**Kick-off memo: hand rehabilitation robot**

A group of rehabilitation clinics has asked us for a table-top robot that exercises the wrist after a stroke or an injury. The patient's forearm rests in it and the hand holds a handle. The robot then bends the wrist up and down and turns the palm, so that one therapist can look after several patients. We expect to build 40 a year.

**What it must do**
- Extend the wrist by 55°, flex it by 35° and turn the palm 25° each way. A full stroke takes 4 s at most.
- Carry 3 kg at the handle.
- Fit a wrist of 54 mm and a forearm of 88 mm diameter, padded, with the grip 65 to 80 mm from the wrist joint.
- Give way in a spasm, with or without power, before it holds either end of the handle with more than 100 N. The therapist sets lower limits from a computer over USB.
- Let the patient stop it with the free hand.
- Bear 150 N from a patient who leans on the arm rests.

**Where it lives**
- Dry treatment rooms, about five hours a day. Whatever touches the skin comes off for washing.
- At most 350 mm long, 300 mm wide and 450 mm high, without handle and stop button. At most 6 kg, as therapists carry it between rooms.
- 12 V, at most 42 W, and no mains inside.
- IEC 60601-1 and IEC 80601-2-78 apply.

**Money and means**

Materials, bought parts and outside work should stay under €1,200 a machine, with no tooling that 40 a year can't repay. We have lathes, mills, saws, filament printers and an assembly room. Our regular suppliers do casting, sheet metal, moulding, welding, powder printing, sewing, springs, gears and circuit boards.

## Design

**The wrist is the only pivot I can trust**

The 3 kg payload, with the hand's and handle's own weight, makes about 34 N. At a grip distance of 80 mm that is 2.7 N m about the wrist. My first thought is a gimbal with a motor on each axis. It would need more than twice the 1.2 N m of a small gearmotor, and its hinges would have to be lined up with a joint that I can't see. A few millimetres of error would push on the joint at every stroke.

So I give the handle no hinge at all. Cords raise and lower its two ends, and the wrist itself is the pivot. Both ends up extends the wrist, both down flexes it, and one up with one down turns the palm.

Two lifting cords with springs below would be cheaper than four cords. But a spring that always pulls 24 N, instead of the 5 N that keeps a cord taut, adds at least 19 N to a lifting cord. I estimate that such a cord already carries 37 N in full flexion, and 56 N is more than the drive gives. It will be four cords and four winches.

The lifting cords are tied 63 mm from the handle's middle and the pulling ones 73 mm. The handle is 160 mm long and printed solid in PETG, with the layers along the grip. Its weakest section is the pair of 5 x 9 mm rails beside each strap slot. A downward pull of 72 N, 22.5 mm away, gives about 12 MPa there before notch effects.

**Pulling down from above**

The winches could lie in the base or above the arm. In the base, every lifting cord would need extra turns, and I expect two turns with their eyelets to leave about 60% of the force. The motor's 1.2 N m on a 19 mm radius gives 63 N, of which 38 N would remain against the 37 N needed. So the winches go into a hood on a portal, and the lifting cords run almost straight to the handle with an estimated 54 N.

The pulling cords need less force and can afford the detour. They run down beside the hand to a peg at the far front corner, across to two other pegs, and up to the handle. Each turns on two 684 ball bearings inside the pegs, since sliding round fixed guides would cost more force, and wear the cord faster over five hours a day. Their winches are held to 0.75 N m: 39 N at the spool, and about 24 N at the handle.

A cord at 72 N that turns a right angle loads its peg with 102 N, and the far peg carries both cords. The front cover and its pegs are therefore sintered nylon in one piece, standing on edge so that the pegs lie along the layers. Printed flat in filament, the cover would part between its layers at the pegs' roots.

**A frame that is also the adjustment**

Base and portal are 20 x 40 slotted aluminium profile, 1.62 m in all: 317 mm² x 1.62 m x 2.7 g/cm³ = 1.4 kg. Welded steel tube of 20 x 40 x 2 would weigh 2.8 kg, take the machine past 6 kg, and have no slots. The slots hold covers and brackets, and let the arm supports slide.

Each support is two PETG halves, each held by one M5 screw. If all 150 N comes down on the inner edge of one half, 86 mm inside the rail, the moment is 12.9 N m. On a foot 38 wide and 24 high that is about 4 MPa, and the screw, 10 mm behind the rail's edge, takes 1.3 kN. Acetal keys guide the halves along the slots. The foam cuffs cling to hook tape in the cradles and peel off for washing.

**Letting a spasm win**

A 12 V brushed gearmotor at 25 rpm moves the cord at 50 mm/s. It is cheap and small, but nobody should have to drive a 200:1 gearbox backwards through a spastic hand. A current limit alone does nothing when the power is off. So each spool is driven through a slip clutch: a stainless disc between two friction linings, pressed by three springs. With 68 N a spring, 2 x 0.35 x 204 N x 9.85 mm gives 1.4 N m, above the motor's 1.2 N m and well under the gearbox's momentary 3.5 N m. The pulling clutches have 40 N springs and slip at about 0.85 N m.

The spool's core is 36 mm. With 50 mm the motor would give only 46 N at the spool, about 39 N at the handle. The cord pulls 16 mm from the gearbox's face, so the spool's far end runs in a 688 bearing in a printed guard. That guard stands 0.8 mm off the flanges, and a slack 2 mm cord can't slip past.

One turn of cord is too short a stroke. A pin in the spool therefore picks up a loose steel ring after most of a turn, and the ring's dog meets a shoulder half a turn later: 509° in all, or 169 mm of cord. These stops bound the motion whatever the electronics do.

Motor current can't show the force on the hand, because gears and clutch lie between. Each cord turns on a guide pulley that stands on its own 20 kg load cell. At the clutch's 74 N the pulley feels 74 x √2 = 105 N, or 11 kg. An angle sensor reads each spool directly, so a slip loses no position.

**Sheet, prints and wires**

At 40 a year a mould for the hood never pays. Hood, front cover and side covers are powder-printed nylon; the smaller covers are filament prints. The deck and the wall that carries the motors are 2 mm galvanised sheet, laser-cut and bent. Spools, hubs and pulleys are turned.

An external medical adapter feeds 12 V through a fuse and a switch. The stop button has its own box on a lead, so it can stand by the free hand and pressing it doesn't shove the robot. One contact cuts the motor supply directly and the other drops a relay. No electric cable crosses a moving joint.

The frame is screwed together first, then come deck, load cells and boards. The motor wall is built on the bench with all four winches and lowered in. The rear panel is wired while everything is open, and the hood slides down round it. Arm supports, handle and cord clips come last. For service the hood lifts off again and the wiring stays plugged in. The cords are clamped by wing-nut clips, so each can be set to the patient.

**Against the memo**

- Size: met. 320 mm from the pegs to the forearm cuff's liner at its rear stop, 270 wide, 393 high.
- Mass: 5.3 kg by estimate; to be weighed.
- Motion: met by geometry, with the grip 65 mm from the wrist: about 66° of extension, 41° of flexion, and 29° and 37° of palm turn. A hand turned to the far side meets the pulling cords first, so for it the motion is still open.
- Hand sizes: a grip at 80 mm needs an estimated 142 of the 169 mm of cord; to be tried. The cradles are cut for the given wrist and forearm.
- Stroke: met. 169 mm at 50 mm/s takes 3.4 s.
- 3 kg payload: met by estimate for a grip 65 mm from the wrist. With the wrist support slid right to the front cover, a lifting cord would briefly need about 56 N at the bottom of the stroke, against 54 N. The last 40 mm of slide raise the need from 37 to 56 N, so two fingers on the front cover reach into the rails' slots and stop the support 20 mm sooner, which leaves about 47 N. A grip at 80 mm hangs further forward and asks for more; how much has to be worked out.
- Yielding at 100 N: to be tested. At 1.6 N m a lifting clutch would slip at 84 N at the spool, and eyelet friction would bring that to about 100 N at the handle, with no margin. At its 1.4 N m it is 100 N x 1.4/1.6 = 88 N.
- 150 N of leaning: the support's foot and screw bear it, by the sums above: solid PETG yields at about 45 MPa, and an M5 screw of class 8.8 takes about 8 kN. The lips of the rail's slot are to be tested.
- Power: met. The motors draw 2.5 A at most, 30 W, and the electronics about 3 W.
- No mains inside: met, as the adapter is external.
- Lower limits over USB: the socket is there; the controller's program isn't shown yet and has to be tested.
- Free-hand stop: met with either arm in the robot. With the right arm in it, the button has to stand on the near side, 0.24 m across the hood's back and 0.3 m down, where a lead of 0.4 m wouldn't reach. Outside the hood the lead is 1 m long, so 0.46 m remain to place the box, and it can pass under the arm instead of hanging over it.
- Washing: met for the cuffs, missed for the hand strap and the handle. The strap's pins are bonded, so it comes off only together with the handle, and the cords must then be set anew. The cords must hold the handle by links that open, and lock in use, so that both come off with the clips left as set. Three of the clips sit only about 26 mm from the handle, so room for the links has to be worked out, also at the ends of the stroke.
- Standards, and the life of cords and brushed motors: to be tested.
- Cost: not costed; materials, bought parts and outside work have to be added up against the €1,200 before release. Brushed motors, stock profile and tool-free covers serve it.

Three weaknesses come with the layout. The cords don't hold the hand sideways; the wrist does, and the controller gives way after 10° of drift. The pulling cords pass close to the hand: I expect about 4 mm to the handle in full extension when it stands square to the arm, and a hand turned to the far side touches them. Their run must move outward, behind a fixed guard; how far has to be worked out, within the memo's 300 mm of width. And the stops are right for one place of the wrist support only. Its two halves can shift singly, and one sensor would miss the other half. So each column has a sensor that watches the half on its side, and the motors lose power if either shifts by 3 mm.

The model that follows has neither the links nor the pulling cords' new run with its guard. Next:

1. Lay out the cords beside the hand and try them with the palm turned. This holds up the release.
2. Test the yielding, also at 10° of sideways drift, the free-hand stop, the slot's lips under 150 N of leaning, and the cut-off for both halves of the wrist support. This holds up the release too.
3. Work out the links that washing needs, and build them in. The memo asks for it, so this holds up the release as well.
4. Work out the lifting force for a grip at 80 mm, test the lower limits over USB, and add up the cost. The release waits for these too.

design.py (build123d, millimetres) builds the pieces and their assembly, and ends with product, the parts list, where each made piece names the folder of its shop programs. Its other words: bodies: what moves as one, the first standing still; joins: how the copies of a body hold; joints: a tree, each at 0 in the pose drawn; holds_by: the pair that keeps a setting, or hand, or load; stops: copies that meet at the end of a range; couples: gears, screws, belts and cables; followers: pushed along until they touch; cables: drawn only; order: each copy with the way it comes from, and how far; show: about six seconds of the product at work; pushed: stays until it is moved on; carries: the load of its use; yearly: how many are made in a year; spec: the ratings, loads, sizes and flows of such a product; drives: what moves each axis; tools: tool points with their payload. Part 1 of 3:

FILE: design.py
"""Cord-driven hand rehabilitation robot: four winches in a portal lift and pull the ends of a handle.

x runs from the hand to the elbow, y from the near side to the far side, z up from the table.
"""

import math

from build123d import *


# ---- Frame: slotted profile 20 x 40, slot 6
RAIL_W, RAIL_H, RAIL_CORNER = 20, 40, 1.5
SLOT_W, SLOT_LIP, SLOT_DEPTH = 6.2, 1.8, 6.1
SLOT_HALF = [(SLOT_W / 2, 0), (SLOT_W / 2, SLOT_LIP), (5.5, SLOT_LIP), (5.5, 3.4), (2.8, SLOT_DEPTH)]  # across, depth
VOID_QUARTER = [(8.2, 2.7), (6, 2.7), (2.7, 6)]
CORE_D, CORES = 4.2, (-RAIL_W / 2, RAIL_W / 2)
END_THREAD, END_THREAD_L = 5, 15
CLEAR = {2: 2.2, 3: 3.4, 4: 4.5, 5: 5.5}
RAIL_SINK_D = 9
BASE_L, BASE_W = 260, 240
FOOT_D, FOOT_H, FOOT_INSET = 18, 8, 32
RAIL_Y, RAIL_Z, TOP = (BASE_W - RAIL_W) / 2, FOOT_H + RAIL_H / 2, FOOT_H + RAIL_H
CROSS_L, CROSS_X = BASE_W - 2 * RAIL_W, (RAIL_W / 2, BASE_L - RAIL_W / 2)
COLUMN_X, COLUMN_L = 135, 250
DECK_Z = TOP + COLUMN_L
BEAM_BOTTOM = DECK_Z - RAIL_W
BRACKET, BRACKET_W, BRACKET_T, BRACKET_HOLE = 20, 17, 3, 12

# ---- Cords
CORD = 2  # braided UHMWPE, which slides easily in the ceramic eyelets

# ---- Covers of base and columns
COVER_T, SKIRT_Z, SIDE_COVER_X = 3, 2, 4
CATCH_ROOT, CATCH_ARM, CATCH_T, CATCH_W, CATCH_DEPTH, CATCH_GAP = 6, 12, 1.8, SLOT_W - 0.1, 4.2, 0.7
BARB, BARB_L, BARB_PLAY = 0.5, 4, 0.2
CATCHES = [(CROSS_X[0] + RAIL_SINK_D / 2, 1), (BASE_L / 2, -1), (CROSS_X[1] - RAIL_SINK_D / 2, -1)]  # start of the root, and way of the arms
FRONT_T, REAR_T, END_SCREW_Y, FINGER_L = 9, 5, 90, 20
HEAD_SINK_D, HEAD_SINK = 8.2, 2
PEG_L, PEG_W, PEG_T, PEG_R, PEG_NOSE = 35, 16, 14, 5, 3
PEGS = {"far": (105, 36), "middle": (39, 24), "near": (-71, 24)}  # y, z
PEG_BLENDS = {"far": 3.5, "middle": 7, "near": 7}
PEG_EYE_X, PEG_EYE_PITCH, PEG_EYE_SHIFT = -35, 8.5, 2.5
PEG_EYE_D, PEG_EYE_BORE, PEG_EYE_L, PEG_EYE_R, BOND = 7, 3, 4.5, 1.8, 0.3
# Each pulling cord turns twice, on a ball bearing inside a peg: the peg, x, and the side of the bearing on which the cord stands upright
TURNS = {"near in": ("far", PEG_EYE_X, 1), "near out": ("near", PEG_EYE_X, -1),
         "far in": ("far", PEG_EYE_X + PEG_EYE_PITCH, 1), "far out": ("middle", PEG_EYE_X + PEG_EYE_PITCH, -1)}
ROLLER_BORE, ROLLER_D, ROLLER_W = 4, 9, 4  # bearing 684
ROLLER_DROP, ROLLER_GAP, ROLLER_PLAY, ROLLER_BOSS = 3, 0.5, 0.1, 5.6
ROLLER_R, ROLLER_ROOF = (ROLLER_D + CORD) / 2, ROLLER_D / 2 + ROLLER_GAP - ROLLER_DROP
ROLLER_PINS, ROLLER_PIN_HOLE = {"near in": 40, "near out": 40, "far out": 32}, ROLLER_BORE + 0.1  # the far peg's two rollers share a pin
PEG_EYES = {name: (x, PEGS[peg][0] + s * PEG_EYE_SHIFT, PEGS[peg][1] + ROLLER_ROOF) for name, (peg, x, s) in TURNS.items()}
ROLLERS = {name: (x, PEGS[peg][0] - s * CORD / 2, PEGS[peg][1] - ROLLER_DROP) for name, (peg, x, s) in TURNS.items()}
CROSS_EYE_X, CROSS_EYE_D, CROSS_EYE_BORE, CROSS_EYE_L = PEG_EYE_X - 3.5, 6, 4, 15  # across the middle peg's nose
SLEEVE_X, SLEEVE_Y, SLEEVE_L, SLEEVE_SCREWS = 50, 25, BEAM_BOTTOM - TOP, (-46, 57)
SLEEVE_MID = TOP + SLEEVE_L / 2
SEAM, SEAM_INSET = 0.5, 5

# ---- Hood and rear panel
HOOD_X, HOOD_Y, HOOD_H, HOOD_R, HOOD_T = 100, 270, 115, 10, 3
HOOD_FRONT, HOOD_BACK = COLUMN_X - HOOD_X / 2, COLUMN_X + HOOD_X / 2
HOOD_SCREW_Y, HOOD_SCREW_Z, HOOD_SINK = 83, BEAM_BOTTOM + 10, 0.8
HOOD_HOLE, HOOD_PAD, PANEL_HOLE, PANEL_GAP = 5, 0.6, 4, 0.6
EXIT_PITCH, EXIT_D, EYE_D = 24, 8, 11
EXITS = [(k * EXIT_PITCH, z) for k, z in enumerate((308, 308, 316, 316))]  # y, z
RIB_X = 110
PANEL_W, PANEL_TOP, PANEL_T, PANEL_R = 242, 381, 2.4, 4
LEDGE_W, LEDGE_T, LEDGE_BOTTOM, LEDGE_R = 8, 4.5, 303, 1
PANEL_SCREWS = [(y * (PANEL_W - LEDGE_W) / 2, z) for z, row in ((PANEL_TOP - LEDGE_W / 2, (-1, 0, 1)), (LEDGE_BOTTOM + 6, (-1, 1))) for y in row]
GLAND_AT, LEAD_AT, FUSE_AT, USB_AT, SWITCH_AT = (-58, 325.5), (100, 319), (-98, 322), (-98, 343), (-98, 364)
GLAND_D, LEAD_GLAND_D, BUSH_D, SWITCH_CUT, VENT_Z = 16, 12, 12, (19, 12.7), 322

# ---- Stop box, which stands on the table at the end of its lead
STOP_AT, STOP_BOX, STOP_BOX_H, STOP_ENTRY_Z, MUSHROOM_D = (165, 205), 68, 53, 16, 40

# ---- Chassis
SHEET, BEND_R = 2, 2
DECK_TOP = DECK_Z + SHEET
DECK_X, DECK_Y, DECK_FLANGE = HOOD_X - 2 * (HOOD_T + HOOD_PAD), 248, 20
END_W, END_Y, END_TOP = 76, 130, 378
CLINCH_D, STANDOFF_D, STANDOFF_L = 5.4, 4.2, 8
WALL_X, WALL_TOP, WALL_FOOT, WALL_FLANGE, WALL_HALF = 147, 388, 24, 20, 92  # the winches have room to lean toward the rear panel under the cords' pull
WALL_BACK = WALL_X + SHEET
WINDOW_W, WINDOW_TOP, WALL_HEM, WALL_CORNER = 16, 337, 327, 18
RELIEF_W, RELIEF_H = 9.2, 5
GROMMET_AT, GROMMET_D = (167, -80), 12

# ---- Winches
WINCHES = ["near lift", "far lift", "near pull", "far pull"]
WINCH_MID, WINCH_PITCH, WINCH_Z = 1.5 * EXIT_PITCH, 46, 358
WINCH_Y = [WINCH_MID + (k - 1.5) * WINCH_PITCH for k in range(4)]
WINCH_SIDE = (1, 1, -1, -1)  # the side of its spool on which each cord leaves
WALL_SCREWS = [(164, WINCH_MID + y) for y in (-27, 27, 60)]
MOTOR_D, CAN_D, GEARBOX_L, CAN_L = 37, 33, 26.5, 23
TAIL_D, TAIL_L, TAG_PITCH = 10, 3, 24  # the can's rear bearing and solder tags; the cords pass behind them as the hood is lifted
PILOT_D, PILOT_L, MOTOR_PCD, MOTOR_OFFSET = 12, 6, 31, 7  # face of a 37 mm gearmotor, whose shaft stands off centre
MOTOR_TAPS = [(MOTOR_PCD / 2 * math.cos(k * math.pi / 3), MOTOR_OFFSET - MOTOR_PCD / 2 * math.sin(k * math.pi / 3)) for k in range(4)]  # the lower four of its six
SHAFT_D, SHAFT_L, SHAFT_FLAT, FLAT_L = 6, 21, 2.5, 13.5
TORQUES, SLIP_TORQUES, WINCH_SPEED = (1.2, 1.2, 0.75, 0.75), (1.4, 1.4, 0.85, 0.85), 150  # N m at the spools, and degrees a second
HUB_X, HUB_D, HUB_L, HUB_LEAD_IN, BORE_PLAY = WALL_X + SHAFT_L - FLAT_L, 14, 11, 0.3, 0.02
HUB_PLAY = 0.15  # the spool's bush closes as it is pressed in, and swells in damp air
SET_SCREW_D, SET_SCREW_L, SET_SCREW_Z = 4, 4, 7
DISC_D, DISC_T, LINING_BORE, LINING_T, LINING_SINK, LINING_PLAY = 23, 1.5, 16, 1, 0.5, 0.2
PRESSER_D, PRESSER_T, PRESSER_BORE = 34, 3, 15
CLUTCH_R, CLUTCH_ANGLES, CLUTCH_SCREW_L = 13.8, (30, 150, 270), 14
CLUTCH_SCREWS = [(CLUTCH_R * math.cos(math.radians(a)), CLUTCH_R * math.sin(math.radians(a))) for a in CLUTCH_ANGLES]
SPRING_D, SPRING_L, SPRING_COILS, SPRING_FLOOR, SPOOL_POCKET_D = 6, 7.2, 3, 1.5, 6.5
LIFT_SPRING, PULL_SPRING = (1.1, 8.8), (0.9, 9.6)  # wire and free length: 68 N and 40 N as fitted
SPOOL_X, CORE, FLANGE_D, DRUM_W, FLANGE_T = HUB_X + 2 * LINING_T + DISC_T - LINING_SINK, 36, 42, 8, 1.5
SPOOL_W, SPOOL_R, DRUM_Z = DRUM_W + 2 * FLANGE_T, (CORE + CORD) / 2, FLANGE_T + DRUM_W / 2
CORD_X, SPOOL_BUSH_D, SPOOL_BUSH_L, SPOOL_BUSH_GRIP = SPOOL_X + DRUM_Z, 16, 8, 0.06
TIP_ROOM_D, TIP_ROOM_L = SHAFT_D + 0.5, WALL_X + SHAFT_L + 0.3 - SPOOL_X
KNOT_ANGLE, KNOT_R, KNOT_DEPTH, CORD_HOLE, CORD_HOLE_Z = 210, 12.5, 9.5, 2.5, FLANGE_T + 1.5
JOURNAL_D, RACE_D, RACE_W, RACE_SHOULDER = 8, 16, 5, 10  # bearing 688
JOURNAL_Z, JOURNAL_GRIP, RACE_PLAY = SPOOL_W + 0.5, 0.005, 0.02  # journal k5
SPOOL_L = JOURNAL_Z + RACE_W
MAGNET_D, MAGNET_T, MAGNET_SEAT, VENT_D = 5, 3, 5.1, 4
STOP_PIN_D, STOP_PIN_L, STOP_PIN_OUT, STOP_PIN_R, DRILL_POINT = 3, 8, 2.5, 15, 0.3
STOP_PIN_SEAT, STOP_PIN_DRILL, STOP_PIN_DEPTH = STOP_PIN_D - 0.02, STOP_PIN_D - 0.2, STOP_PIN_L - STOP_PIN_OUT + 0.5
RING_SEAT_D, RING_D, RING_PLAY, DOG_W, DOG_SWING = 21, 26.2, 0.4, 5, 180
DOG_LEAD = math.degrees(math.asin((DOG_W + STOP_PIN_D) / 2 / STOP_PIN_R))
TRAVEL = 360 - 2 * DOG_LEAD + DOG_SWING  # from stop to stop a spool winds 169 mm of cord; a hand with its grip 80 from the wrist needs 142
GUARD_GAP, GUARD_WALL, GUARD_EARS = 0.8, 2.2, [(-18.5, 21), (18.5, 21), (0, -25.5)]
GUARD_ROOM = SPOOL_X + JOURNAL_Z - WALL_BACK
GUARD_L = GUARD_ROOM + RACE_W + 1.2
TAPPING_D, TAPPING_PILOT = 2.9, 2.3
SENSOR_SIZE, SENSOR_HOLES, SENSOR_INSERT = (14, 28.5, 3), 24, (3, 3)  # hole and length of a heat-set insert M2
STAKE_T, STAKE_W = 0.6, 0.3  # the lip that a hot ring punch pushes over a pulley's bearing
PULLEY_ROOT, PULLEY_D, PULLEY_W, GROOVE_R, GROOVE_FLANK = 16, 21, 6, 1.25, 20
PULLEY_R = (PULLEY_ROOT + CORD) / 2
PULLEY_X, PULLEY_Z = CORD_X - PULLEY_R, 325
PULLEY_Y = [WINCH_MID + y for y in (-45, -9, 9, 45)]
BEARING_BORE, BEARING_D, BEARING_W = 3, 10, 4  # bearing 623
SEAT_D, SEAT_DEPTH, SHOULDER_D = BEARING_D - 0.08, STAKE_T + BEARING_W, 8.5
FORK_W, FORK_GAP, FORK_R, FORK_THROAT, FORK_BACK = 14, 7.8, 7, PULLEY_D / 2 + 0.9, 23
PIN_HEAD_D, PIN_PLAY, PIN_GROOVE_D, PIN_GROOVE_W, PIN_END = 5, 0.02, 2.3, 0.65, 2
PIN_SHOULDER = SEAT_DEPTH - PULLEY_W / 2
PIN_GROOVE_Z = -FORK_W / 2 - 0.3

# ---- Load cells under the pulleys
CELL_L, CELL_W, CELL_T, CELL_HOLES, CELL_SEAT = 47, 12, 6, (40, 6), 8
CELL_BAR_T, CELL_BAR_L, CELL_BAR_PITCH, CELL_HEAD_ROOM = 3, 114, 20, 6.6
CELL_X, CELL_Z = PULLEY_X + FORK_BACK - CELL_L / 2, DECK_TOP + CELL_BAR_T
CELL_BAR_X = (COLUMN_X - RAIL_H / 2, CELL_X - CELL_L / 2 + CELL_SEAT)
CELL_BAR_SCREWS = [(COLUMN_X + CORES[0], WINCH_MID + (k - 2.5) * CELL_BAR_PITCH) for k in range(6)]

# ---- Sensors on the columns, which read the places of the wrist support's halves
RANGER_SIZE, RANGER_Z, SLOT_STRIP_Z, BEAM_STRIP_Y = (30, 14, 11), TOP + 12, (92, 232), -66
RANGER_EYE = 7.5  # its windows stand so far off the column that they look past the cover's flange

# ---- Boards and plugs
BOARD_T, BOARD_HOLE, BOARD_INSET = 1.6, 3.2, 5
CONTROL_SIZE, CONTROL_AT = (60, 100), (124, -73, DECK_Z + STANDOFF_L)
POWER_SIZE, POWER_AT = (70, 46), (COLUMN_X, STANDOFF_L - END_Y, 351)
XH_PITCH, XH_W, XH_H = 2.5, 5.75, 7  # JST XH header
VH_PITCH, VH_W, VH_H = 3.96, 8.5, 9.5  # JST VH header
PLUG_GRIP = 0.06
MOTOR_SOCKETS = [(-25, 28.5 - 19 * k, 90) for k in range(4)]  # x, y and turn on the board
SENSOR_SOCKETS, RANGER_SOCKETS = [(25, 21.5 - 11.5 * k, 90) for k in range(4)], [(12, -15, 0), (0, -7, 0)]
CELL_SOCKETS = [(12 - 8 * k, 42, 90) for k in range(4)]
USB_SOCKET, CONTROL_LINK = (25, -26.5, 90), (4, -23, 0)
POWER_LINK, STOP_SOCKET, INLET_SOCKET = (7, -17.5, 0), (-4, 16.5, 0), (-16, 0, 270)

# ---- Arm supports, cuffs and straps
SUPPORT_L, SUPPORT_FOOT, SUPPORT_END, SUPPORT_GAP = 38, 24, 117, 28
BOSS_D, WELL_D = 25, 18
WELL_FLOOR, WASHER_D, WASHER_T = 9.4, 15, 1.2
KEY_W, KEY_T, KEY_BACK, KEY_NOSE, KEY_PLAY = 10, 2.5, 16, 28, 0.2
TONGUE_W, TONGUE_H, NUT_ROOM, BRIDGE_STEP = SLOT_W - KEY_PLAY, 3, 12, 0.4
PAD_T, PAD_W, PAD_MARGIN = 1.5, 34, 2
LINER_T, CUFF_T, CUFF_WRAP = 1, 4, 345
LINER_FRONT, LINER_BACK, PINKING_PITCH, PINKING_DEPTH = 3, 7, 5, 2
WEB_W, WEB_T, WEB_PLAY = 25, 1.5, 2
STRAP_PIN_D, STRAP_PIN_HOLE, STRAP_PIN_Z, STRAP_PIN_INSET = 3, 3.1, 84, 6  # the pins are bonded in a slip fit, so that they don't strain the print
STRAP_PIN_L, HANDLE_PIN_L = 35, 40
POCKET_W, POCKET_R, POCKET_RISE, SEWN_LAP, SEWN_PLY = WEB_W + 0.4, 4.2, 14, 38, WEB_T + 0.1
EYE_R = (STRAP_PIN_D + WEB_T) / 2
WRIST = dict(x=56, z=150, arm=27, half=52, horn=136, cuff_x=43, cuff_w=54)
FOREARM = dict(x=215, z=130, arm=44, half=80, horn=122, cuff_x=190, cuff_w=50)

# ---- Handle
HANDLE = Pos(-12, -33, 156) * Rot(0, 0, 20) * Rot(0, -16, 0) * Rot(5, 0, 0)
HANDLE_L, PLATE_X, PLATE_Y, PLATE_T = 160, 42, 34, 9
GRIP_W, GRIP_H, FLARE_Y, FLARE_W = 24, 16, 32, 38
HAND_WEB_W, HAND_SLOT_Y, HAND_SLOT_W = 30, 54, 7
LOOP_X, LIFT_Y, PULL_Y, LOOP_HOLE = 12, 63, 73, (10, 7)
HAND_TOP, TAB_Y, TAB_SIZE, TIP_SIZE = 33, 17, (24, 20), (WEB_W, 9)
CLIP_SIZE, CLIP_FLOOR, CLIP_PLATE, CLIP_JAW = (13, 19), 1.5, 1.5, 0.7 * CORD  # the jaws squeeze the cord
CORD_CLIPS = [((38, -58, 208), (-0.4, -0.9, 0.15), 55), ((-22, 21, 184), (-0.75, 0.35, 0.55), 0),
              ((6, -101, 126), (-0.3, -0.95, 0), 10), ((-36, 35, 136), (-1, -0.1, 0), 20)]  # place, way of the stud, turn of the wing nut
WRIST_BALL, WRIST_BALL_R = (44, 0, WRIST["z"]), 26  # an adult's wrist, 65 behind the grip

UP = (Align.CENTER, Align.CENTER, Align.MIN)
DOWN = (Align.CENTER, Align.CENTER, Align.MAX)
X, Y, Z = Vector(1, 0, 0), Vector(0, 1, 0), Vector(0, 0, 1)


def at(origin, z_dir=Z, x_dir=None):
    """A place whose z axis points along z_dir."""
    return Plane(origin, x_dir=x_dir, z_dir=z_dir).location


# ======== Frame

def profile_outline():
    """Corners (y, z, radius) of the profile's outline, counter-clockwise."""
    slot = [(-a, d) for a, d in SLOT_HALF] + SLOT_HALF[::-1]
    w, h = RAIL_W / 2, RAIL_H / 2
    half = [(w - d, c + a, 0) for c in CORES for a, d in slot] + [(w, h, RAIL_CORNER)]
    half += [(-a, h - d, 0) for a, d in slot] + [(-w, h, RAIL_CORNER)]
    return half + [(-y, -z, r) for y, z, r in half]


def profile_void():
    half = VOID_QUARTER + [(-y, z) for y, z in VOID_QUARTER[::-1]]
    return half + [(-y, -z) for y, z in half]


def profile_section():
    with BuildSketch(Plane.YZ) as section:
        Polygon(*[p[:2] for p in profile_outline()], align=None)
        fillet([v for v in section.vertices() if abs(v.X) + abs(v.Y) > (RAIL_W + RAIL_H) / 2 - 0.1], RAIL_CORNER)
        Polygon(*profile_void(), align=None, mode=Mode.SUBTRACT)
        with Locations(*[(0, c) for c in CORES]):
            Circle(CORE_D / 2, mode=Mode.SUBTRACT)
    return section.sketch


def tapped_profile(length):
    with BuildPart() as part:
        extrude(profile_section(), length, dir=X)
        with Locations(*[at((x, 0, c), way) for x, way in ((0, X), (length, -X)) for c in CORES]):
            Cylinder(END_THREAD / 2, END_THREAD_L, align=UP, mode=Mode.SUBTRACT)
    return part.part


def make_cross_rail():
    return tapped_profile(CROSS_L)


def make_column():
    return tapped_profile(COLUMN_L)


def make_side_rail():
    """The column's holes are sunk from both sides, so that one piece serves left and right."""
    with BuildPart() as part:
        extrude(profile_section(), BASE_L, dir=X)
        ends = [at((x, -RAIL_W / 2, c), -Y) for x in CROSS_X for c in CORES]
        column = [at((COLUMN_X + c, 0, s * RAIL_H / 2), s * Z) for c in CORES for s in (-1, 1)]
        with Locations(*ends, *column):
            CounterBoreHole(CLEAR[5] / 2, RAIL_SINK_D / 2, SLOT_DEPTH, RAIL_H)
    return part.part


def make_corner_bracket():
    with BuildPart() as part:
        with BuildSketch(Plane.YZ):
            Polygon((0, 0), (0, -BRACKET), (BRACKET_T, -BRACKET), (BRACKET, -BRACKET_T), (BRACKET, 0), align=None)
        extrude(amount=BRACKET_W / 2, both=True)
        with Locations((0, BRACKET_T, -BRACKET_T)):
            Box(BRACKET_W - 5, BRACKET, BRACKET, align=(Align.CENTER, Align.MIN, Align.MAX), mode=Mode.SUBTRACT)
        with Locations(at((0, BRACKET_HOLE, 0)), at((0, 0, -BRACKET_HOLE), -Y)):
            Hole(CLEAR[4] / 2, BRACKET_T)
    return part.part


def make_slot_nut(d, sprung=False):
    """Slide-in nut for slot 6; z = 0 is the profile's face, x runs along the slot. A sprung ball bears on the slot's floor, so that the nut stays where it is put."""
    half = [(2.9, -0.6), (2.9, -SLOT_LIP), (5.2, -SLOT_LIP), (5.2, -3.3), (3.2, -5.3)]
    with BuildPart() as part:
        with BuildSketch(Plane.YZ):
            Polygon(*half, *[(-y, z) for y, z in half[::-1]], align=None)
        extrude(amount=5, both=True)
        Hole(d / 2)
        if sprung:
            with Locations((3.5, 0, 1.25 - SLOT_DEPTH)):
                Sphere(1.25)
    return part.part


def make_foot():
    with BuildPart() as part:
        Cone(FOOT_D / 2 - 1.5, FOOT_D / 2, FOOT_H, align=DOWN)
        fillet(part.edges().sort_by(Axis.Z)[0], 1)
        with Locations(at((0, 0, -FOOT_H), -Z)):
            CounterBoreHole(CLEAR[4] / 2, 4.5, FOOT_H - 3)
    return part.part


# ======== Covers

def make_catch():
    """A root that stands in the rail's slot, and two springy arms along it, whose barbs snap behind the lips."""
    side, crest, ledge = CATCH_W / 2, SLOT_W / 2 + BARB, SLOT_LIP + BARB_PLAY
    with BuildPart() as part:
        Box(CATCH_ROOT, CATCH_DEPTH, CATCH_W, align=(Align.MIN, Align.MIN, Align.CENTER))
        with Locations(*[(CATCH_ROOT, CATCH_GAP, s * (CATCH_W - CATCH_T) / 2) for s in (-1, 1)]):
            Box(CATCH_ARM, CATCH_DEPTH - CATCH_GAP, CATCH_T, align=(Align.MIN, Align.MIN, Align.CENTER))
        with BuildSketch(Plane.YZ.offset(CATCH_ROOT + CATCH_ARM)):
            Polygon((ledge, side), (CATCH_DEPTH, side), (ledge + BARB, crest), (ledge, crest), align=None)
            mirror(about=Plane.XZ)
        extrude(amount=-BARB_L)
    return part.part


def make_near_cover():  # sintered, as it is longer than the filament printer's bed
    """A skirt whose back lies on y = 0. It snaps into the rail's slots, between the heads of the rail screws."""
    with BuildPart() as part:
        with Locations((SIDE_COVER_X, 0, SKIRT_Z)):
            Box(BASE_L + COVER_T - SIDE_COVER_X, COVER_T, TOP - SKIRT_Z, align=(Align.MIN, Align.MAX, Align.MIN))
        chamfer(part.faces().sort_by(Axis.Y)[0].edges(), 0.5)
        with Locations(*[at((x, 0, RAIL_Z + c), way * Z, way * X) for x, way in CATCHES for c in CORES]):
            add(make_catch())
    return part.part


def make_far_cover():
    with BuildPart() as part:
        add(make_near_cover())
        mirror(about=Plane.XZ, mode=Mode.REPLACE)
    return part.part


END_SCREWS = [(s * END_SCREW_Y, RAIL_Z + c) for c in CORES for s in (-1, 1)]


def make_rear_cover():
    """It closes the rails' slots, and is the forearm support's end stop."""
    with BuildPart() as part:
        with Locations((0, 0, SKIRT_Z)):
            Box(BASE_W - 0.8, REAR_T, TOP - SKIRT_Z, align=(Align.CENTER, Align.MAX, Align.MIN))
        chamfer(part.faces().sort_by(Axis.Y)[0].edges(), 0.5)
        with Locations(*[at((x, 0, z), Y) for x, z in END_SCREWS]):
            Hole(CLEAR[4] / 2)
    return part.part


def make_front_cover():  # sintered, as filament would part between its layers at the pegs
    """Under each eyelet a pocket, open below, takes a roller. The rollers' pins go in from the back, and the rail keeps them there.
    Two fingers lie in the side rails' slots, and are the wrist support's front stop."""
    with BuildPart() as part:
        with Locations((0, 0, RAIL_Z)):
            Box(FRONT_T, BASE_W, RAIL_H, align=(Align.MAX, Align.CENTER, Align.CENTER))
        fillet(part.faces().sort_by(Axis.X)[0].edges(), 1)
        with BuildSketch(Plane.YZ.offset(-FRONT_T)):
            with Locations(*PEGS.values()):
                RectangleRounded(PEG_W, PEG_T, PEG_R)
        extrude(amount=-PEG_L)
        fillet(part.edges().group_by(Axis.X)[0], PEG_NOSE)
        for name, place in PEGS.items():
            root = Vector(-FRONT_T, *place)
            fillet([e for e in part.edges() if abs(e.center().X - root.X) < 0.01 and (e.center() - root).length < PEG_W - PEG_R], PEG_BLENDS[name])
        with Locations(*[(x, PEGS[peg][0], PEGS[peg][1] + ROLLER_ROOF) for peg, x, _ in TURNS.values()]):
            Box(ROLLER_W + 8 * ROLLER_PLAY, ROLLER_D + CORD + 2 * ROLLER_GAP, PEG_T, align=DOWN, mode=Mode.SUBTRACT)
        with Locations(*[at(place, s * X) * Pos(0, 0, ROLLER_W / 2 + ROLLER_PLAY) for place in ROLLERS.values() for s in (-1, 1)]):
            Cylinder(ROLLER_BOSS / 2, 1, align=UP)
        with Locations(*PEG_EYES.values()):
            Cylinder((PEG_EYE_D + BOND) / 2, PEG_T, align=UP, mode=Mode.SUBTRACT)
        for place, length in zip(roller_pins, ROLLER_PINS.values()):
            with Locations(place):
                Hole(ROLLER_PIN_HOLE / 2, length + ROLLER_GAP)
        with Locations(at((CROSS_EYE_X, *PEGS["middle"]), Y)):
            Hole((CROSS_EYE_D + BOND) / 2, PEG_W)
        with Locations(*[at((HEAD_SINK - FRONT_T, y, z), -X) for y, z in END_SCREWS]):
            Hole(CLEAR[4] / 2, FRONT_T)
            Cylinder(HEAD_SINK_D / 2, FRONT_T, align=UP, mode=Mode.SUBTRACT)
        with Locations(*[(0, s * RAIL_Y, TOP - KEY_PLAY) for s in (-1, 1)]):
            Box(FINGER_L, TONGUE_W, TONGUE_H, align=(Align.MIN, Align.CENTER, Align.MAX))
    return part.part


def make_column_cover():
    """A channel along x, open toward the arm; its front flange, on +z, bears on the column."""
    with BuildPart() as part:
        with Locations((0, -RAIL_W / 2 - COVER_T)):
            Box(SLEEVE_L, SLEEVE_Y, SLEEVE_X, align=(Align.CENTER, Align.MIN, Align.CENTER))
        chamfer(part.edges().filter_by(Axis.X), 0.8)
        with Locations((0, -RAIL_W / 2 - 0.2, RAIL_H / 2)):
            Box(SLEEVE_L, SLEEVE_Y, RAIL_H + 0.4, align=(Align.CENTER, Align.MIN, Align.MAX), mode=Mode.SUBTRACT)
        with Locations((0, SEAM_INSET - RAIL_W / 2 - COVER_T, SLEEVE_X / 2)):
            Box(SLEEVE_L, SEAM, SEAM, rotation=(45, 0, 0), mode=Mode.SUBTRACT)
        with Locations(*[(x, 0, SLEEVE_X / 2) for x in SLEEVE_SCREWS]):
            CounterBoreHole(CLEAR[4] / 2, HEAD_SINK_D / 2, HEAD_SINK, SLEEVE_X / 2)
    return part.part


def panel_outline(plane, grow, bottom, corner=PANEL_R):
    """The rear panel's outline, grown at its top and sides."""
    with BuildSketch(plane) as outline:
        with Locations((0, bottom)):
            Rectangle(PANEL_W + 2 * grow, PANEL_TOP + grow - bottom, align=(Align.CENTER, Align.MIN))
        fillet(outline.vertices().group_by(Axis.Y)[-1], corner)
    return outline.sketch


def make_hood():  # sintered in one piece, as it is longer than the filament printer's bed
    """Open below and behind, so that it slides down round the wired rear panel; two ribs stand it on the deck, and ramped pads meet the deck's flange."""
    with BuildPart() as part:
        for wall, mode in ((0, Mode.ADD), (HOOD_T, Mode.SUBTRACT)):
            with BuildPart(mode=mode) as block:
                with Locations((COLUMN_X, 0, BEAM_BOTTOM)):
                    Box(HOOD_X - 2 * wall, HOOD_Y - 2 * wall, HOOD_H - wall, align=UP)
                fillet(block.edges() - block.edges().group_by(Axis.Z)[0], HOOD_R - wall)
        chamfer(part.faces().sort_by(Axis.Z)[0].inner_wires()[0].edges(), 0.8)
        for s, z in ((-1, END_TOP), (1, DECK_TOP)):
            with Locations((RIB_X, s * (HOOD_Y / 2 - 5.5), z)):
                Box(HOOD_T, 7, BEAM_BOTTOM + HOOD_H - HOOD_T - 2 - z, align=UP)
        back = Plane.YZ.offset(HOOD_BACK)
        extrude(panel_outline(back, PANEL_GAP, BEAM_BOTTOM), -HOOD_T - 1, mode=Mode.SUBTRACT)
        extrude(panel_outline(back.offset(-PANEL_T), 2, LEDGE_BOTTOM) - panel_outline(back.offset(-PANEL_T), -LEDGE_W, BEAM_BOTTOM, LEDGE_R), -LEDGE_T)
        with Locations(*[at((HOOD_BACK, y, z), X) for y, z in PANEL_SCREWS]):
            Hole(2, PANEL_T + LEDGE_T)  # for heat-set inserts M3
        with Locations(*[at((HOOD_FRONT, y, z), -X) for y, z in EXITS]):
            Hole((EYE_D + BOND) / 2, HOOD_T)
        with Locations(*[face * Pos(0, 0, -HOOD_T) for face in hood_faces[:2]]):
            Cone(6, 8, HOOD_PAD, align=DOWN)
        with Locations(*hood_faces[:2]):
            CounterBoreHole(HOOD_HOLE / 2, HEAD_SINK_D / 2 + 0.2, HOOD_SINK, HOOD_T + HOOD_PAD)
    return part.part


def make_rear_panel():
    """Its outer face is z = 0; x runs across the hood and y up. It stands on the deck's flange by two pads, so that all is wired before the hood goes on."""
    feet = [(s * HOOD_SCREW_Y, HOOD_SCREW_Z) for s in (-1, 1)]
    with BuildPart() as part:
        extrude(panel_outline(Plane.XY, 0, BEAM_BOTTOM), -PANEL_T)
        with Locations(*feet):
            Box(40, 12, HOOD_T + HOOD_PAD, align=DOWN)
        with BuildSketch():
            for places, d in ((PANEL_SCREWS, PANEL_HOLE), (feet, HOOD_HOLE), ([GLAND_AT], GLAND_D + 0.4), ([LEAD_AT], LEAD_GLAND_D + 0.4), ([FUSE_AT, USB_AT], BUSH_D + 0.4)):
                with Locations(*places):
                    Circle(d / 2)
            with Locations(SWITCH_AT):
                Rectangle(SWITCH_CUT[0] + 0.2, SWITCH_CUT[1] + 0.2)
            with Locations((WINCH_MID, VENT_Z)), GridLocations(7, 0, 15, 1):
                SlotOverall(14, 2.5, rotation=90)
        extrude(amount=-HOOD_T - HOOD_PAD, mode=Mode.SUBTRACT)
    return part.part


def make_eyelet(outer, bore, length, mouth, flange):
    """Ceramic cord guide with rounded mouths; its flange lies under z = 0."""
    with BuildPart() as part:
        Cylinder(outer / 2, length, align=UP)
        if flange:
            Cylinder(outer / 2 + flange, 0.8, align=DOWN)
        Hole(bore / 2)
        fillet([e for e in part.edges().filter_by(GeomType.CIRCLE) if e.radius < bore / 2 + 0.01], mouth)
    return part.part


# ======== Chassis

def board_holes(size):
    return [(a * (size[0] / 2 - BOARD_INSET), b * (size[1] / 2 - BOARD_INSET)) for a in (-1, 1) for b in (-1, 1)]


DECK_SCREWS = [(COLUMN_X + c, s * RAIL_Y) for s in (-1, 1) for c in CORES]
CELL_SCREWS, FORK_SCREWS = ([(CELL_X + k * CELL_HOLES[0] / 2, y + s * CELL_HOLES[1] / 2) for y in PULLEY_Y for s in (-1, 1)] for k in (-1, 1))
CONTROL_POSTS = [(CONTROL_AT[0] + x, CONTROL_AT[1] + y) for x, y in board_holes(CONTROL_SIZE)]
POWER_POSTS = [(POWER_AT[0] - x, POWER_AT[2] + y) for x, y in board_holes(POWER_SIZE)]  # x, z
DECK_HOLES = [(DECK_SCREWS, CLEAR[5]), (CONTROL_POSTS, STANDOFF_D), (WALL_SCREWS + CELL_BAR_SCREWS, CLEAR[4]), ([GROMMET_AT], GROMMET_D)]


def deck_slots(plane):
    """Room for the heads of the load cells' screws."""
    with BuildSketch(plane) as slots:
        with Locations(*[(CELL_SCREWS[0][0], y) for y in PULLEY_Y]):
            SlotCenterToCenter(CELL_HOLES[1], CELL_HEAD_ROOM, rotation=90)
    return slots.sketch


def bent_section(plane, *corners):
    """The edge of a sheet whose middle line runs through the corners, with the brake's radius at each."""
    with BuildSketch(plane) as section:
        with BuildLine():
            FilletPolyline(*corners, radius=BEND_R + SHEET / 2)
        trace(line_width=SHEET)
    return section.sketch


def make_deck():
    """Two flanges down take the hood's screws; one up carries the power board."""
    mid, front, back = DECK_Z + SHEET / 2, COLUMN_X - (DECK_X - SHEET) / 2, COLUMN_X + (DECK_X - SHEET) / 2
    with BuildPart() as part:
        extrude(bent_section(Plane.XZ, (front, DECK_TOP - DECK_FLANGE), (front, mid), (back, mid), (back, DECK_TOP - DECK_FLANGE)), DECK_Y / 2, both=True)
        extrude(bent_section(Plane.YZ.offset(COLUMN_X), (END_Y, mid), (SHEET / 2 - END_Y, mid), (SHEET / 2 - END_Y, END_TOP)), END_W / 2, both=True)
        for places, d in DECK_HOLES:
            with Locations(*[(x, y, DECK_TOP) for x, y in places]):
                Hole(d / 2, SHEET)
        extrude(deck_slots(Plane.XY.offset(DECK_Z)), SHEET, mode=Mode.SUBTRACT)
        with Locations(*[at((x, -END_Y, z), -Y) for x, z in POWER_POSTS]):
            Hole(STANDOFF_D / 2, SHEET)
        with Locations(*[at((COLUMN_X, s * HOOD_SCREW_Y, HOOD_SCREW_Z), X) for s in (-1, 1)]):
            Hole(CLINCH_D / 2)
    return part.part


WALL_HOLES = [([(0, 0)], PILOT_D + 0.2), (MOTOR_TAPS + GUARD_EARS, CLEAR[3])]  # about each winch


def wall_cuts(plane, bottom):
    """The wall's holes, its windows for the pulleys, and the corner that passes over the control board."""
    near = WINCH_MID - WALL_HALF
    with BuildSketch(plane) as cuts:
        for first, last in ((0, 0), (1, 2), (3, 3)):
            with Locations((PULLEY_Y[first] - WINDOW_W / 2 - PIN_END, bottom)):
                Rectangle(PULLEY_Y[last] - PULLEY_Y[first] + WINDOW_W + PIN_END, WINDOW_TOP - bottom, align=Align.MIN)
        fillet(cuts.vertices().group_by(Axis.Y)[-1], 3)
        Polygon((near, bottom), (PULLEY_Y[0], bottom), (PULLEY_Y[0], WALL_HEM), (near + WALL_CORNER, WALL_HEM), (near, WALL_HEM + WALL_CORNER), align=None)
        for places, d in WALL_HOLES:
            with Locations(*[(y + u, WINCH_Z + v) for y in WINCH_Y for u, v in places]):
                Circle(d / 2)
    return cuts.sketch


def make_motor_wall():
    """It stands on three feet, screwed from under the deck, with the pulleys between them; a flange over the motors stiffens it."""
    mid, top, foot = WALL_X + SHEET / 2, WALL_TOP - SHEET / 2, DECK_TOP + SHEET / 2
    with BuildPart() as part:
        extrude(bent_section(Plane.XZ.offset(-WINCH_MID), (WALL_X - WALL_FLANGE, top), (mid, top), (mid, foot), (WALL_X + WALL_FOOT, foot)), WALL_HALF, both=True)
        fillet(part.edges().filter_by(Axis.Z).group_by(Axis.X)[0], 4)
        extrude(wall_cuts(Plane.YZ.offset(WALL_X), DECK_Z), WALL_FOOT, dir=X, mode=Mode.SUBTRACT)
        with Locations((WALL_X, RAIL_Y, DECK_TOP)):
            Box(RELIEF_H, RELIEF_W, RELIEF_H, align=(Align.MIN, Align.CENTER, Align.MIN), mode=Mode.SUBTRACT)  # it straddles the head of a deck screw, which guides the wall to its place
        with Locations(*[(x, y, DECK_TOP + SHEET) for x, y in WALL_SCREWS]):
            Hole(CLINCH_D / 2, SHEET)
    return part.part


def make_cell_bar():
    """It carries the four load cells, and is screwed through the deck to the top beam, which takes their moment."""
    with BuildPart() as part:
        with BuildSketch() as plan:
            with Locations((CELL_BAR_X[0], WINCH_MID)):
                Rectangle(CELL_BAR_X[1] - CELL_BAR_X[0], CELL_BAR_L, align=(Align.MIN, Align.CENTER))
            fillet(plan.vertices(), 2)
            for places, d in ((CELL_BAR_SCREWS, CLEAR[4]), (CELL_SCREWS, CLEAR[3])):
                with Locations(*places):
                    Circle(d / 2, mode=Mode.SUBTRACT)
        extrude(amount=CELL_BAR_T)
    return part.part


def make_load_cell():
    """Its fixed end, on -x, is tapped M3; its free end has two plain holes. The gauges lie under a potting at its waist."""
    with BuildPart() as part:
        Box(CELL_L, CELL_W, CELL_T, align=UP)
        with Locations((0, 0, CELL_T / 2)):
            Box(18, CELL_W - 2, CELL_T + 1.2)
        with BuildSketch(Plane.XZ):
            with Locations((0, CELL_T / 2)):
                SlotOverall(16, 3)
        extrude(amount=CELL_W, both=True, mode=Mode.SUBTRACT)
        for k, d in ((-1, 3), (1, 3.2)):
            with Locations((k * CELL_HOLES[0] / 2, 0)), GridLocations(0, CELL_HOLES[1], 1, 2):
                Hole(d / 2)
    return part.part


# ======== Winch

def make_gearmotor():
    with BuildPart() as part:
        with Locations((0, MOTOR_OFFSET)):
            Cylinder(MOTOR_D / 2, GEARBOX_L, align=DOWN)
        chamfer(part.edges().filter_by(GeomType.CIRCLE), 0.4)
        Cylinder(PILOT_D / 2, PILOT_L, align=UP)
        chamfer(part.edges().sort_by(Axis.Z)[-1], 0.5)
        with Locations((0, MOTOR_OFFSET, -GEARBOX_L)):
            Cylinder(CAN_D / 2, CAN_L, align=DOWN)
        fillet(part.edges().sort_by(Axis.Z)[0], 1.5)
        with BuildSketch(Plane.XY.offset(-GEARBOX_L - CAN_L)):
            with Locations((0, MOTOR_OFFSET)):
                Circle(TAIL_D / 2)
                with GridLocations(0, TAG_PITCH, 1, 2):
                    Rectangle(2.5, 0.5)
        extrude(amount=-TAIL_L)
        with Locations(*MOTOR_TAPS):
            Hole(1.5, 6)
        Hole(SHAFT_D / 2 + 0.02, 8)
    return part.part


def make_gearmotor_shaft():
    with BuildPart() as part:
        with Locations((0, 0, SHAFT_L)):
            Cylinder(SHAFT_D / 2, SHAFT_L + 7.9, align=DOWN)
        chamfer(part.edges().sort_by(Axis.Z)[-1], 0.3)
        with Locations((0, SHAFT_FLAT, SHAFT_L)):
            Box(SHAFT_D, 1, FLAT_L, align=(Align.CENTER, Align.MIN, Align.MAX), mode=Mode.SUBTRACT)
    return part.part


def stake_lip(bore):
    """The lip in a bore's mouth, under z = 0."""
    return make_ring(bore + 0.2, bore - 2 * STAKE_W, -STAKE_T, 0)


def stake_groove(bore):
    """The punch's groove round the mouth, from which the lip's plastic comes."""
    with BuildPart() as part:
        with BuildSketch(Plane.XZ):
            with Locations((bore / 2 + 2.5 * STAKE_W, 0)):
                RegularPolygon(1.25 * STAKE_W, 4)
        revolve(axis=Axis.Z)
    return part.part


def make_clutch_hub():
    """The lead-in of its D-bore stops on the end of the shaft's flat, at z = 0, where the set screw keeps it. The disc runs between the two linings, and the spool's bush on the sleeve."""
    with BuildPart() as part:
        with Locations((0, 0, -HUB_LEAD_IN)):
            Cylinder((HUB_D - HUB_PLAY) / 2, HUB_LEAD_IN + HUB_L, align=UP)
        chamfer(part.edges().sort_by(Axis.Z)[-1], 0.4)
        with Locations((0, 0, LINING_T)):
            Cylinder(DISC_D / 2, DISC_T, align=UP)
        with BuildSketch():
            Circle((SHAFT_D + BORE_PLAY) / 2)
            with Locations((0, SHAFT_FLAT + BORE_PLAY / 2)):
                Rectangle(SHAFT_D, SHAFT_D, align=(Align.CENTER, Align.MIN), mode=Mode.SUBTRACT)
        extrude(amount=HUB_L, mode=Mode.SUBTRACT)
        with Locations((0, 0, -HUB_LEAD_IN)):
            Cone(SHAFT_D / 2 + HUB_LEAD_IN, SHAFT_D / 2 + HUB_LEAD_IN - 1, 1, align=UP, mode=Mode.SUBTRACT)
        with Locations(at((0, 0, SET_SCREW_Z), Y)):
            Cylinder(SET_SCREW_D / 2, HUB_D, align=UP, mode=Mode.SUBTRACT)
    return part.part


def make_pressure_plate(tapped=True):
    """Three screws draw it toward the spool through their springs, and turn it with the spool."""
    with BuildPart() as part:
        Cylinder(PRESSER_D / 2, PRESSER_T, align=UP)
        Hole(PRESSER_BORE / 2)
        if tapped:
            with Locations(*CLUTCH_SCREWS):
                Hole(1.5)
    return part.part


def make_lift_clutch_spring():
    return make_ring(SPRING_D, SPRING_D - 2 * LIFT_SPRING[0], 0, SPRING_L)


def make_pull_clutch_spring():
    return make_ring(SPRING_D, SPRING_D - 2 * PULL_SPRING[0], 0, SPRING_L)


def make_spool():
    """It is driven only by the clutch, whose lining lies in its face and whose springs lie in three pockets. The journal runs in the guard's bearing, and ends in the sensor's magnet.
    The cord enters the drum by a cross hole beside the inner flange, and its knot lies in a fourth pocket."""
    knot = Rot(0, 0, KNOT_ANGLE) * Pos(KNOT_R, 0)
    with BuildPart() as part:
        Cylinder(FLANGE_D / 2, SPOOL_W, align=UP)
        Cylinder(RACE_SHOULDER / 2, JOURNAL_Z, align=UP)
        Cylinder((JOURNAL_D + JOURNAL_GRIP) / 2, SPOOL_L, align=UP)
        chamfer(part.edges().sort_by(Axis.Z)[-1], 0.3)
        with BuildSketch(Plane.XY.offset(FLANGE_T)):
            Circle(FLANGE_D / 2)
            Circle(CORE / 2, mode=Mode.SUBTRACT)
        extrude(amount=DRUM_W, mode=Mode.SUBTRACT)
        chamfer(part.faces().sort_by(Axis.Z)[0].edges(), 0.4)
        for d, depth in ((DISC_D + LINING_PLAY, LINING_SINK), (SPOOL_BUSH_D, LINING_SINK + SPOOL_BUSH_L), (TIP_ROOM_D, TIP_ROOM_L), (VENT_D, SPOOL_L)):
            Hole(d / 2, depth)
        chamfer([e for e in part.edges().filter_by(GeomType.CIRCLE) if abs(e.arc_center.Z - LINING_SINK) < 0.01 and e.radius < DISC_D / 2], 0.4)
        with Locations((0, 0, TIP_ROOM_L)):
            Cone(TIP_ROOM_D / 2, 0, DRILL_POINT * TIP_ROOM_D, align=UP, mode=Mode.SUBTRACT)
        with Locations((0, 0, SPOOL_L)):
            Hole(MAGNET_SEAT / 2, MAGNET_T)
        with Locations(*[(x, y, SPOOL_W) for x, y in CLUTCH_SCREWS]):
            CounterBoreHole(CLEAR[3] / 2, SPOOL_POCKET_D / 2, SPOOL_W - SPRING_FLOOR)
        with Locations(knot * Pos(0, 0, SPOOL_W)):
            Hole(SPOOL_POCKET_D / 2, KNOT_DEPTH)
        with Locations(knot * at((0, 0, CORD_HOLE_Z), X)):
            Cylinder(CORD_HOLE / 2, CORE / 2 - KNOT_R, align=UP, mode=Mode.SUBTRACT)
        with Locations((0, STOP_PIN_R, SPOOL_W)):
            Hole(STOP_PIN_SEAT / 2, STOP_PIN_DEPTH)
        with Locations((0, STOP_PIN_R, SPOOL_W - STOP_PIN_DEPTH)):
            Cone(0, STOP_PIN_DRILL / 2, DRILL_POINT * STOP_PIN_DRILL, align=DOWN, mode=Mode.SUBTRACT)
    return part.part


def make_stop_ring():
    """It turns freely in the guard. The spool's pin takes its dog along after nearly a turn, and the dog stops half a turn further on."""
    with BuildPart() as part:
        with BuildSketch() as plan:
            Circle(RING_D / 2)
            Rectangle(DOG_W, FLANGE_D / 2, align=(Align.CENTER, Align.MIN))
            fillet([v for v in plan.vertices() if v.Y > 1], 0.5)
            Circle((RING_SEAT_D + RING_PLAY) / 2, mode=Mode.SUBTRACT)
        extrude(amount=SHEET)
    return part.part


def make_cord_turns():
    """One layer, from the cross hole on: between two and three turns with the spool wound in to its stop."""
    with BuildPart() as part:
        with BuildSketch(Plane.XZ):
            with Locations(*[(SPOOL_R, CORD_HOLE_Z + k * 0.9 * CORD) for k in (0, 1)]):
                Circle(CORD / 2)
        revolve(axis=Axis.Z)
    return part.part

def make_spool_guard():
    """A cup nearer to the flanges than the cord is thick, with a way out on either side.
    Its floor carries the spool's outer bearing and the angle sensor, and has a recess for the stop ring, with a shoulder at each end of the dog's swing."""
    inner = FLANGE_D / 2 + GUARD_GAP
    with BuildPart() as part:
        with BuildSketch() as plan:
            Circle(inner + GUARD_WALL)
            with Locations(*GUARD_EARS):
                Circle(4.2)
            fillet([v for v in plan.vertices() if abs(v.X) > 1 and abs(v.Y) > 5 and abs(math.hypot(v.X, v.Y) - inner - GUARD_WALL) < 0.01], 2)
            Rectangle(WINCH_PITCH - 0.3, 2 * WINCH_PITCH, mode=Mode.INTERSECT)
        extrude(amount=GUARD_L)
        Hole(inner, GUARD_ROOM)
        with Locations(*[(s * (SPOOL_R + 1), -2) for s in (-1, 1)]):
            Box(12, inner, GUARD_ROOM - FLANGE_T, align=(Align.CENTER, Align.MAX, Align.MIN), mode=Mode.SUBTRACT)
        Hole((RACE_D + RACE_PLAY) / 2)  # the bearing floats in its seat, as the gearbox locates the shaft
        chamfer([e for e in part.edges().filter_by(GeomType.CIRCLE) if abs(e.arc_center.Z - GUARD_ROOM) < 0.01 and e.radius < RACE_D], 0.4)
        with BuildSketch(Plane.XY.offset(GUARD_ROOM)):
            Circle(inner)
            with Locations((0, -DOG_W / 2)):
                Rectangle(2 * inner, inner, align=(Align.CENTER, Align.MAX), mode=Mode.SUBTRACT)
            Circle(STOP_PIN_R + STOP_PIN_D / 2 + RING_PLAY)
            Circle(RING_SEAT_D / 2, mode=Mode.SUBTRACT)
        extrude(amount=SHEET + RING_PLAY, mode=Mode.SUBTRACT)
        with Locations(*GUARD_EARS):
            Hole(TAPPING_PILOT / 2, 10)
        with Locations((0, 0, GUARD_L)), GridLocations(0, SENSOR_HOLES, 1, 2):
            Hole(SENSOR_INSERT[0] / 2, GUARD_L - GUARD_ROOM)
    return part.part


def make_angle_sensor():
    with BuildPart() as part:
        Box(*SENSOR_SIZE, align=UP)
        fillet(part.edges().filter_by(Axis.Z), 1.5)
        with GridLocations(0, SENSOR_HOLES, 1, 2):
            Hole(CLEAR[2] / 2)
    return part.part


GROOVE_CENTRE = PULLEY_ROOT / 2 + GROOVE_R


def make_pulley(staked=True):
    flank = math.radians(GROOVE_FLANK)
    foot = (GROOVE_CENTRE - GROOVE_R * math.sin(flank), GROOVE_R * math.cos(flank))
    mouth = foot[1] + (PULLEY_D / 2 - foot[0]) * math.tan(flank)
    with BuildPart() as part:
        Cylinder(PULLEY_D / 2, PULLEY_W)
        with BuildSketch(Plane.XZ):
            with BuildLine():
                Polyline(foot, (PULLEY_D / 2, mouth), (PULLEY_D / 2, -mouth), (foot[0], -foot[1]))
                ThreePointArc((foot[0], -foot[1]), (PULLEY_ROOT / 2, 0), foot)
            make_face()
        revolve(axis=Axis.Z, mode=Mode.SUBTRACT)
        with Locations(at((0, 0, PULLEY_W / 2))):
            CounterBoreHole(SHOULDER_D / 2, SEAT_D / 2, SEAT_DEPTH)
        if staked:
            with Locations((0, 0, PULLEY_W / 2)):
                add(stake_lip(SEAT_D))
                add(stake_groove(SEAT_D), mode=Mode.SUBTRACT)
        else:
            chamfer(part.faces().sort_by(Axis.Z)[-1].inner_wires()[0].edges(), 0.3)
    return part.part


def make_pulley_pin():
    """The bearing's inner ring lies between its head and the fork's boss."""
    with BuildPart() as part:
        with Locations((0, 0, PIN_SHOULDER)):
            Cylinder((PIN_HEAD_D - PIN_PLAY) / 2, FORK_W / 2 - PIN_SHOULDER, align=UP)
            Cylinder((BEARING_BORE - PIN_PLAY / 2) / 2, FORK_W / 2 + PIN_END + PIN_SHOULDER, align=DOWN)
        chamfer(part.edges().sort_by(Axis.Z)[0], 0.3)
        with BuildSketch(Plane.XY.offset(PIN_GROOVE_Z)):
            Circle(BEARING_BORE)
            Circle(PIN_GROOVE_D / 2, mode=Mode.SUBTRACT)
        extrude(amount=-PIN_GROOVE_W, mode=Mode.SUBTRACT)
    return part.part


AXLE_Z = PULLEY_Z - CELL_Z - CELL_T


def make_pulley_fork():
    """It stands on the free end of its load cell, in line with the cord's pull. Its throat comes close behind the pulley, and keeps a slack cord in the groove."""
    with BuildPart() as part:
        with BuildSketch(Plane.XZ):
            with Locations((0, AXLE_Z)):
                Circle(FORK_R)
            Polygon((FORK_BACK - CELL_SEAT, 0), (FORK_BACK, 0), (FORK_BACK, AXLE_Z), (2, AXLE_Z + 6.6), (-5.5, AXLE_Z - 4.2), align=None)
        extrude(amount=FORK_W / 2, both=True)
        with Locations((FORK_THROAT, 0)):
            Box(50, FORK_GAP, 30, align=(Align.MAX, Align.CENTER, Align.MIN), mode=Mode.SUBTRACT)
        with Locations(at((0, -FORK_GAP / 2, AXLE_Z), Y)):
            Cone(4, 2.5, (FORK_GAP - PULLEY_W) / 2 + STAKE_T, align=UP)
        with Locations(at((0, FORK_W / 2, AXLE_Z), Y)):
            CounterBoreHole(BEARING_BORE / 2 + 0.01, PIN_HEAD_D / 2 + 0.01, FORK_W / 2)
        with Locations((FORK_SCREWS[0][0] - PULLEY_X, 0)), GridLocations(0, CELL_HOLES[1], 1, 2):
            Hole(TAPPING_PILOT / 2, 10)
    return part.part


# ======== Electrics

def bare_board(size):
    with BuildPart() as part:
        with BuildSketch():
            Rectangle(*size)
            with Locations(*board_holes(size)):
                Circle(BOARD_HOLE / 2, mode=Mode.SUBTRACT)
        extrude(amount=BOARD_T)
    return part.part


def make_control_board():
    return bare_board(CONTROL_SIZE)


def make_power_board():
    with BuildPart() as part:
        add(bare_board(POWER_SIZE))
        for socket, pins in ((INLET_SOCKET, 2), (STOP_SOCKET, 4)):
            with Locations(on_board(Pos(), *socket)), GridLocations(VH_PITCH, 0, pins, 1):
                Hole(0.85)
    return part.part


def make_socket(pins, pitch=XH_PITCH, width=XH_W, height=XH_H):
    """Shrouded header with a keyway."""
    length = (pins - 1) * pitch + 4.9
    with BuildPart() as part:
        Box(length, width, height, align=UP)
        with Locations((0, 0, 2)):
            Box(length - 1.6, width - 1.6, height, align=UP, mode=Mode.SUBTRACT)
        with Locations((0, width / 2, 3)):
            Box(1.4, 2, height, align=UP, mode=Mode.SUBTRACT)
    return part.part


def make_plug(pins, pitch=XH_PITCH, width=XH_W, height=XH_H):
    length = (pins - 1) * pitch + 4.9
    with BuildPart() as part:
        with Locations((0, 0, 2)):
            Box(length - 1.6, width - 1.6 + PLUG_GRIP, height - 2, align=UP)
        with Locations((0, 0, height)):
            Box(length, width, 2.8, align=UP)
        with Locations((0, width / 2 - 0.5, 3.5)):
            Box(1.2, 1, height - 3.5, align=UP)
    return part.part


def panel_part(bush, depth, collar, collar_h):
    """A round panel part: the panel's face is z = 0, and its threaded bush points to -z."""
    with BuildPart() as part:
        Cylinder(collar / 2, collar_h, align=UP)
        chamfer(part.edges().sort_by(Axis.Z)[-1], 0.6)
        Cylinder(bush / 2, 10, align=DOWN)
        Cylinder(bush / 2 - 1, depth, align=DOWN)
    return part.part


def make_stop_box():
    """Its lead enters at +x."""
    with BuildPart() as part:
        with BuildSketch():
            RectangleRounded(STOP_BOX, STOP_BOX, 6)
        extrude(amount=STOP_BOX_H)
        fillet(part.edges().group_by(Axis.Z)[-1], 3)
        with Locations((0, 0, 3)):
            Box(STOP_BOX - 12, STOP_BOX - 12, STOP_BOX_H - 6, align=UP, mode=Mode.SUBTRACT)
        with Locations((0, 0, STOP_BOX_H)):
            Hole(11, 3)
        with Locations(at((STOP_BOX / 2, 0, STOP_ENTRY_Z), X)):
            Hole(LEAD_GLAND_D / 2, 7)
    return part.part


def make_stop_button():
    with BuildPart() as part:
        add(panel_part(22, 34, 28, 5))
        Cylinder(8, 18, align=UP)
        with Locations((0, 0, 18)):
            Cylinder(MUSHROOM_D / 2, 10, align=UP)
        fillet(part.edges().sort_by(Axis.Z)[-1], 7)
    return part.part


def make_fuse_holder():
    with BuildPart() as part:
        add(panel_part(BUSH_D, 26, 15, 3))
        Cylinder(5.5, 8, align=UP)
        with Locations((0, 0, 8)):
            Box(8, 1.2, 3, mode=Mode.SUBTRACT)
    return part.part


def make_usb_socket():
    with BuildPart() as part:
        add(panel_part(BUSH_D, 18, 15, 2))
        with BuildSketch(Plane.XY.offset(2)):
            SlotOverall(8.4, 2.6)  # mouth of a USB-C receptacle
        extrude(amount=-6.2, mode=Mode.SUBTRACT)
    return part.part


def make_rocker_switch():
    with BuildPart() as part:
        Box(*SWITCH_CUT, 11, align=DOWN)
        Box(21, 15, 2, align=UP)
        with BuildSketch(Plane.XZ):
            Polygon((-8, 2), (8, 2), (8, 5), (0, 3.2), (-8, 2.6), align=None)
        extrude(amount=5, both=True)
        with GridLocations(7, 0, 2, 1):
            Box(0.8, 4.8, 17, align=DOWN)
    return part.part


def make_gland(d, across, height, cable):
    with BuildPart() as part:
        with BuildSketch():
            RegularPolygon(across / 2, 6, major_radius=False)
        extrude(amount=3.5)
        Cylinder(d / 2, 8, align=DOWN)
        Cylinder(0.4 * across, 6, align=UP)
        with Locations((0, 0, 5.5)):
            Cylinder(0.56 * across, height - 5.5, align=UP)
        fillet(part.edges().sort_by(Axis.Z)[-1], d / 4)
        Hole(cable / 2 + 0.1)
    return part.part


def make_panel_nut(d, across, height):
    with BuildPart() as part:
        with BuildSketch():
            RegularPolygon(across / 2, 6, major_radius=False)
            Circle(d / 2, mode=Mode.SUBTRACT)
        extrude(amount=height)
    return part.part


def make_support_sensor():
    """It lies on z = 0, and looks along -x."""
    with BuildPart() as part:
        Box(*RANGER_SIZE, align=UP)
        fillet(part.edges().filter_by(Axis.Z), 1.5)
        with Locations(*[(c, 0) for c in CORES]):
            Hole(CLEAR[4] / 2)
        with Locations(*[at((-RANGER_SIZE[0] / 2, y, RANGER_EYE), -X) for y in (-2.5, 2.5)]):
            Hole(2, 0.5)
    return part.part


def make_slot_strip():
    """Cover strip for slot 6, which keeps a lead in the slot; z = 0 is the profile's face."""
    side = SLOT_W / 2 - 0.05
    half = [(side, 0), (side, -SLOT_LIP - 0.05), (side + 0.4, -SLOT_LIP - 0.05), (side, -2.8), (side - 0.7, -2.8), (side - 0.7, -0.8)]
    with BuildPart() as part:
        with BuildSketch(Plane.YZ):
            Polygon(*half[::-1], *[(-y, z) for y, z in half], align=None)
        extrude(amount=SLOT_STRIP_Z[1] - SLOT_STRIP_Z[0], dir=X)
    return part.part


def make_grommet():
    with BuildPart() as part:
        add(make_ring(GROMMET_D + 4, GROMMET_D - 4, -1.5, SHEET + 1.5))
        add(make_ring(GROMMET_D + 5, GROMMET_D, 0, SHEET), mode=Mode.SUBTRACT)
    return part.part


def make_supply_plug():
    """Moulded socket for the adapter's 5.5 x 2.5 plug; the cable enters at z = 0."""
    with BuildPart() as part:
        Cone(5, 7, 18, align=UP)
        with Locations((0, 0, 18)):
            Cylinder(7, 34, align=UP)
        fillet(part.edges().sort_by(Axis.Z)[-1], 1.5)
        with Locations((0, 0, 52)):
            Hole(2.8, 10)
        with Locations((0, 0, 42)):
            Cylinder(1.25, 8, align=UP)
    return part.part


# ======== Arm supports, cuffs and straps

def cuff_radius(size):
    return size["arm"] + LINER_T + CUFF_T
